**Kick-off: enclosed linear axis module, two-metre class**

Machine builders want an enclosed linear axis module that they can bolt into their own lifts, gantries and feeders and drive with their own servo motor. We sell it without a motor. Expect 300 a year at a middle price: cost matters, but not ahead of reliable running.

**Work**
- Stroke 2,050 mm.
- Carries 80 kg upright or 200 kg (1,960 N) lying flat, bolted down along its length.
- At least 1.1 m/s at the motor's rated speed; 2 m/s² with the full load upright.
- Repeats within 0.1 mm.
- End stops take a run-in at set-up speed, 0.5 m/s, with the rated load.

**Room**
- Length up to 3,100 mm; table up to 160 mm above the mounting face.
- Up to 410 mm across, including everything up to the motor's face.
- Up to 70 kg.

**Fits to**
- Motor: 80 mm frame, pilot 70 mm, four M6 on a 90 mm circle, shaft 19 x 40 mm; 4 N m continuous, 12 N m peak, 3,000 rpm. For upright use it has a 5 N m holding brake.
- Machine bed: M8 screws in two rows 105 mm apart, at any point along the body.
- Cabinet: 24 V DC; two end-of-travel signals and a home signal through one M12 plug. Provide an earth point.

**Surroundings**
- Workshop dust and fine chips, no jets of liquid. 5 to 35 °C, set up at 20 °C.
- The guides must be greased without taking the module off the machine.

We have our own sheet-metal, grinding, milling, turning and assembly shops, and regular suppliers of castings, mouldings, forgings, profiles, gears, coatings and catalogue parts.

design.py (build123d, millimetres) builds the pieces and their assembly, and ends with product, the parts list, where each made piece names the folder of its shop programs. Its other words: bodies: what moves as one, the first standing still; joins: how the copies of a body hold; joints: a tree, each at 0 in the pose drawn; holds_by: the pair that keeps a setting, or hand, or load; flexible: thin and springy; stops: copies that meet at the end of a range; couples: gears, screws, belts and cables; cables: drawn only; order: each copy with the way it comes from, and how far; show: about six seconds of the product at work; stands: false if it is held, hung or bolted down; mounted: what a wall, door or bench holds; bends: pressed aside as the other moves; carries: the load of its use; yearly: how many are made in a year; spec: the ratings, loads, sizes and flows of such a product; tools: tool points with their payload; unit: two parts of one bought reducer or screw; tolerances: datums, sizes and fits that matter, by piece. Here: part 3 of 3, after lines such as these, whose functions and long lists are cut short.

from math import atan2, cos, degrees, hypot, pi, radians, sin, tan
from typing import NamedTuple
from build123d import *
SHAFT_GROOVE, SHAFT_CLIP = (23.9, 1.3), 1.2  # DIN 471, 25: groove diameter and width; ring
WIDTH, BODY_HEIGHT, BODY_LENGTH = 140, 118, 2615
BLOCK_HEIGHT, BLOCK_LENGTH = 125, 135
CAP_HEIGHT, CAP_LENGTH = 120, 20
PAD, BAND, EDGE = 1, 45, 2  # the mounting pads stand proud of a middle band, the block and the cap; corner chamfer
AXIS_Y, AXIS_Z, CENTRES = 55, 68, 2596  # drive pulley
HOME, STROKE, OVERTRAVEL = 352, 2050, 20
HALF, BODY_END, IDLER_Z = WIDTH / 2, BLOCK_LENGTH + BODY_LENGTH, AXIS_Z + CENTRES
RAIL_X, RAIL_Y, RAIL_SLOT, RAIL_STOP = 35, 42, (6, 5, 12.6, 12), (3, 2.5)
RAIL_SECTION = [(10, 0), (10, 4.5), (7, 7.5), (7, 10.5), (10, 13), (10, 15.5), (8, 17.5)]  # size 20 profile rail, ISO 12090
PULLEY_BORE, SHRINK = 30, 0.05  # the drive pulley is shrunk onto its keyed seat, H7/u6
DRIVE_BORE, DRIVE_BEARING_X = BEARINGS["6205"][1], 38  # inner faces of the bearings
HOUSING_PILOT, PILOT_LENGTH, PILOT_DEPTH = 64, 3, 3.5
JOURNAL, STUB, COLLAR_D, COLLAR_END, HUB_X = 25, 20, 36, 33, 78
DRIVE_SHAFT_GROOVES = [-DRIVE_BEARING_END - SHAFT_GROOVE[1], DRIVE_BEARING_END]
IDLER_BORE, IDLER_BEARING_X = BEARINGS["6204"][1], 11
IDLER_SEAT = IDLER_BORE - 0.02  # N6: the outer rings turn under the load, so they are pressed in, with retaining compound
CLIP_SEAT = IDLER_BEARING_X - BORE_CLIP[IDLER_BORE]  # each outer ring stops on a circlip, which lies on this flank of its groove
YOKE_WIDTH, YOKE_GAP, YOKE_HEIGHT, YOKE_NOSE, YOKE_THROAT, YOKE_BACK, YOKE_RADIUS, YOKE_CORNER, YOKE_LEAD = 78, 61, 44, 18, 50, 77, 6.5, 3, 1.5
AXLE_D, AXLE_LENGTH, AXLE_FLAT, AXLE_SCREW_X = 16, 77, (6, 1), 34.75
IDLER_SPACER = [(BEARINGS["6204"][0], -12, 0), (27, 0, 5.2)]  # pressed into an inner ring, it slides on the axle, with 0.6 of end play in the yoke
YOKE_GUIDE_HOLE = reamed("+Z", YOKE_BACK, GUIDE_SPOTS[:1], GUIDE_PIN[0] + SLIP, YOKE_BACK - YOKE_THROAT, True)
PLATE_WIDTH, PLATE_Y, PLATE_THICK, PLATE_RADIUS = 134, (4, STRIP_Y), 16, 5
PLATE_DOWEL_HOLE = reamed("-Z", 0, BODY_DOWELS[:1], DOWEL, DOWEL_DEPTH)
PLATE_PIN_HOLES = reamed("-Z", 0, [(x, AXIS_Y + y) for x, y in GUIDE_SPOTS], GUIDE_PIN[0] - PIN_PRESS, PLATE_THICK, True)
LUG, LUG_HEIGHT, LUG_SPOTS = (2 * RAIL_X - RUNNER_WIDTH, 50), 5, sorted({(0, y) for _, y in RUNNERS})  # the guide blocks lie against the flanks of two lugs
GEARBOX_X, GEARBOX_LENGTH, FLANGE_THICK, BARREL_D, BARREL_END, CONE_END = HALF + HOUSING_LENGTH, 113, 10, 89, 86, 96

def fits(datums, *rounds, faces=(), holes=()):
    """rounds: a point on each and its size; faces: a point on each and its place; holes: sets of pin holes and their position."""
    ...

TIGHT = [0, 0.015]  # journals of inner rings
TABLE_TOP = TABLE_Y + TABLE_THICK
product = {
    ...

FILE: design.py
    "tolerances": {
        "Drive block": fits([(0, PAD + 3, BLOCK_LENGTH), (HALF, PAD + 5, AXIS_Z)],
                            *[((k * (DRIVE_BEARING_X + 8), AXIS_Y + DRIVE_BORE / 2, AXIS_Z), "H7") for k in (-1, 1)], ((HALF - 2, AXIS_Y + HOUSING_PILOT / 2, AXIS_Z), "H7")),
        "Drive shaft": fits([(JOURNAL / 2, 0, DRIVE_BEARING_X + 8)], *[((JOURNAL / 2, 0, k * (DRIVE_BEARING_X + 8)), TIGHT) for k in (-1, 1)], ((-(PULLEY_BORE + SHRINK) / 2, 0, 0), "js6"),
                            faces=[((r, 0, k * z), 0.04) for k in (-1, 1) for r, z in ((JOURNAL / 2 + 1, DRIVE_BEARING_X), (SHAFT_GROOVE[0] / 2 + 0.3, DRIVE_SHAFT_GROOVES[1] + SHAFT_GROOVE[1]))]),
        "Drive pulley": fits([(-PULLEY_BORE / 2, 0, 0)], ((-PULLEY_BORE / 2, 0, 0), "H7")),
        "Idler pulley": fits([(IDLER_SEAT / 2, 0, 0)], ((IDLER_SEAT / 2, 0, IDLER_BEARING_X + 7), "JS6"), faces=[((IDLER_SEAT / 2 + 0.6, 0, k * CLIP_SEAT), 0.05) for k in (-1, 1)]),
        "Idler spacer": fits([(IDLER_SPACER[0][0] / 2 + 2, 0, 0)], ((IDLER_SPACER[0][0] / 2, 0, -6), TIGHT), ((AXLE_D / 2, 0, 0), "H7")),
        "Idler yoke": fits([(0, YOKE_HEIGHT / 2 - 2, YOKE_BACK)], faces=[((k * YOKE_GAP / 2, 0, AXLE_D), 0.1) for k in (-1, 1)], holes=[(YOKE_GUIDE_HOLE, 0.05)]),
        "End plate": fits([(0, PLATE_Y[0] + 10, 0)], holes=[(PLATE_DOWEL_HOLE, 0.05), (PLATE_PIN_HOLES, 0.05)]),
        # Both rail seats and the shoulder are cut in one set-up, with the body on its skimmed pads: the seats follow each other within 0.02, and the pads within 0.1.
        "Body": fits([(RAIL_X, 0, BODY_LENGTH / 2), (RAIL_X + RAIL_SECTION[0][0], RAIL_Y + RAIL_STOP[1] / 2, BODY_LENGTH / 2)],
                     faces=[*[((k * (RAIL_X + RAIL_SLOT[0]), RAIL_Y, BODY_LENGTH / 2), 0.1) for k in (-1, 1)], ((0, 3, BODY_LENGTH), 0.5)]),
        "Saddle": fits([(RAIL_X, 0, 0), (LUG[0] / 2, LUG_SPOTS[0][1], -LUG_HEIGHT / 2)], faces=[((k * LUG[0] / 2, y, -LUG_HEIGHT / 2), 0.025) for k in (-1, 1) for _, y in LUG_SPOTS]),
    },
    "show": [{"move": {"stroke": STROKE}, "seconds": 2.2}, {"move": {"stroke": 800}, "seconds": 1.4}, {"move": {"stroke": 1400}, "seconds": 0.9}, {"move": {"stroke": 0}, "seconds": 1.6}],
    # Upright, 80 kg and the carriage ask 3.5 N m of the motor at rest and 4.4 at 2 m/s2: it takes an 80 mm frame servo of 4 N m (1.2 kW, 12 peak, limited to 6) with a 5 N m brake.
    # That lifts the load at 1.28 m/s and 3000 rpm. The top speed, 2.56 m/s, is for light loads at 6000 rpm, or for lying use with the same gearbox in 5:1 and 750 W.
    "tools": [{"on": "Table-1", "at": [0, TABLE_TOP, HOME], "payload_kg": 80}],
    "carries": [{"on": ["Table-1"], "newtons": 785}],
    "stands": False,
    "mounted": ["Body-1"],
    "spec": {"loads": [{"joint": "drive pulley", "newton_metres": 43}, {"on": "Table-1", "newtons": 1960, "way": [0, -1, 0]},
                       {"on": "Idler axle-1", "newtons": 4200, "way": [0, 0, -1]}], "rpm": 3000,
             "grams": 61000,
             # the width is that over body and gearbox; sensors and distributor stand 20 out of the far side
             "size": [HALF + GEARBOX_X + GEARBOX_LENGTH, TABLE_TOP, BODY_END + CAP_LENGTH], "volts": 24,
             "mates": [["Motor adapter-1", "PCD 90"]]},
}
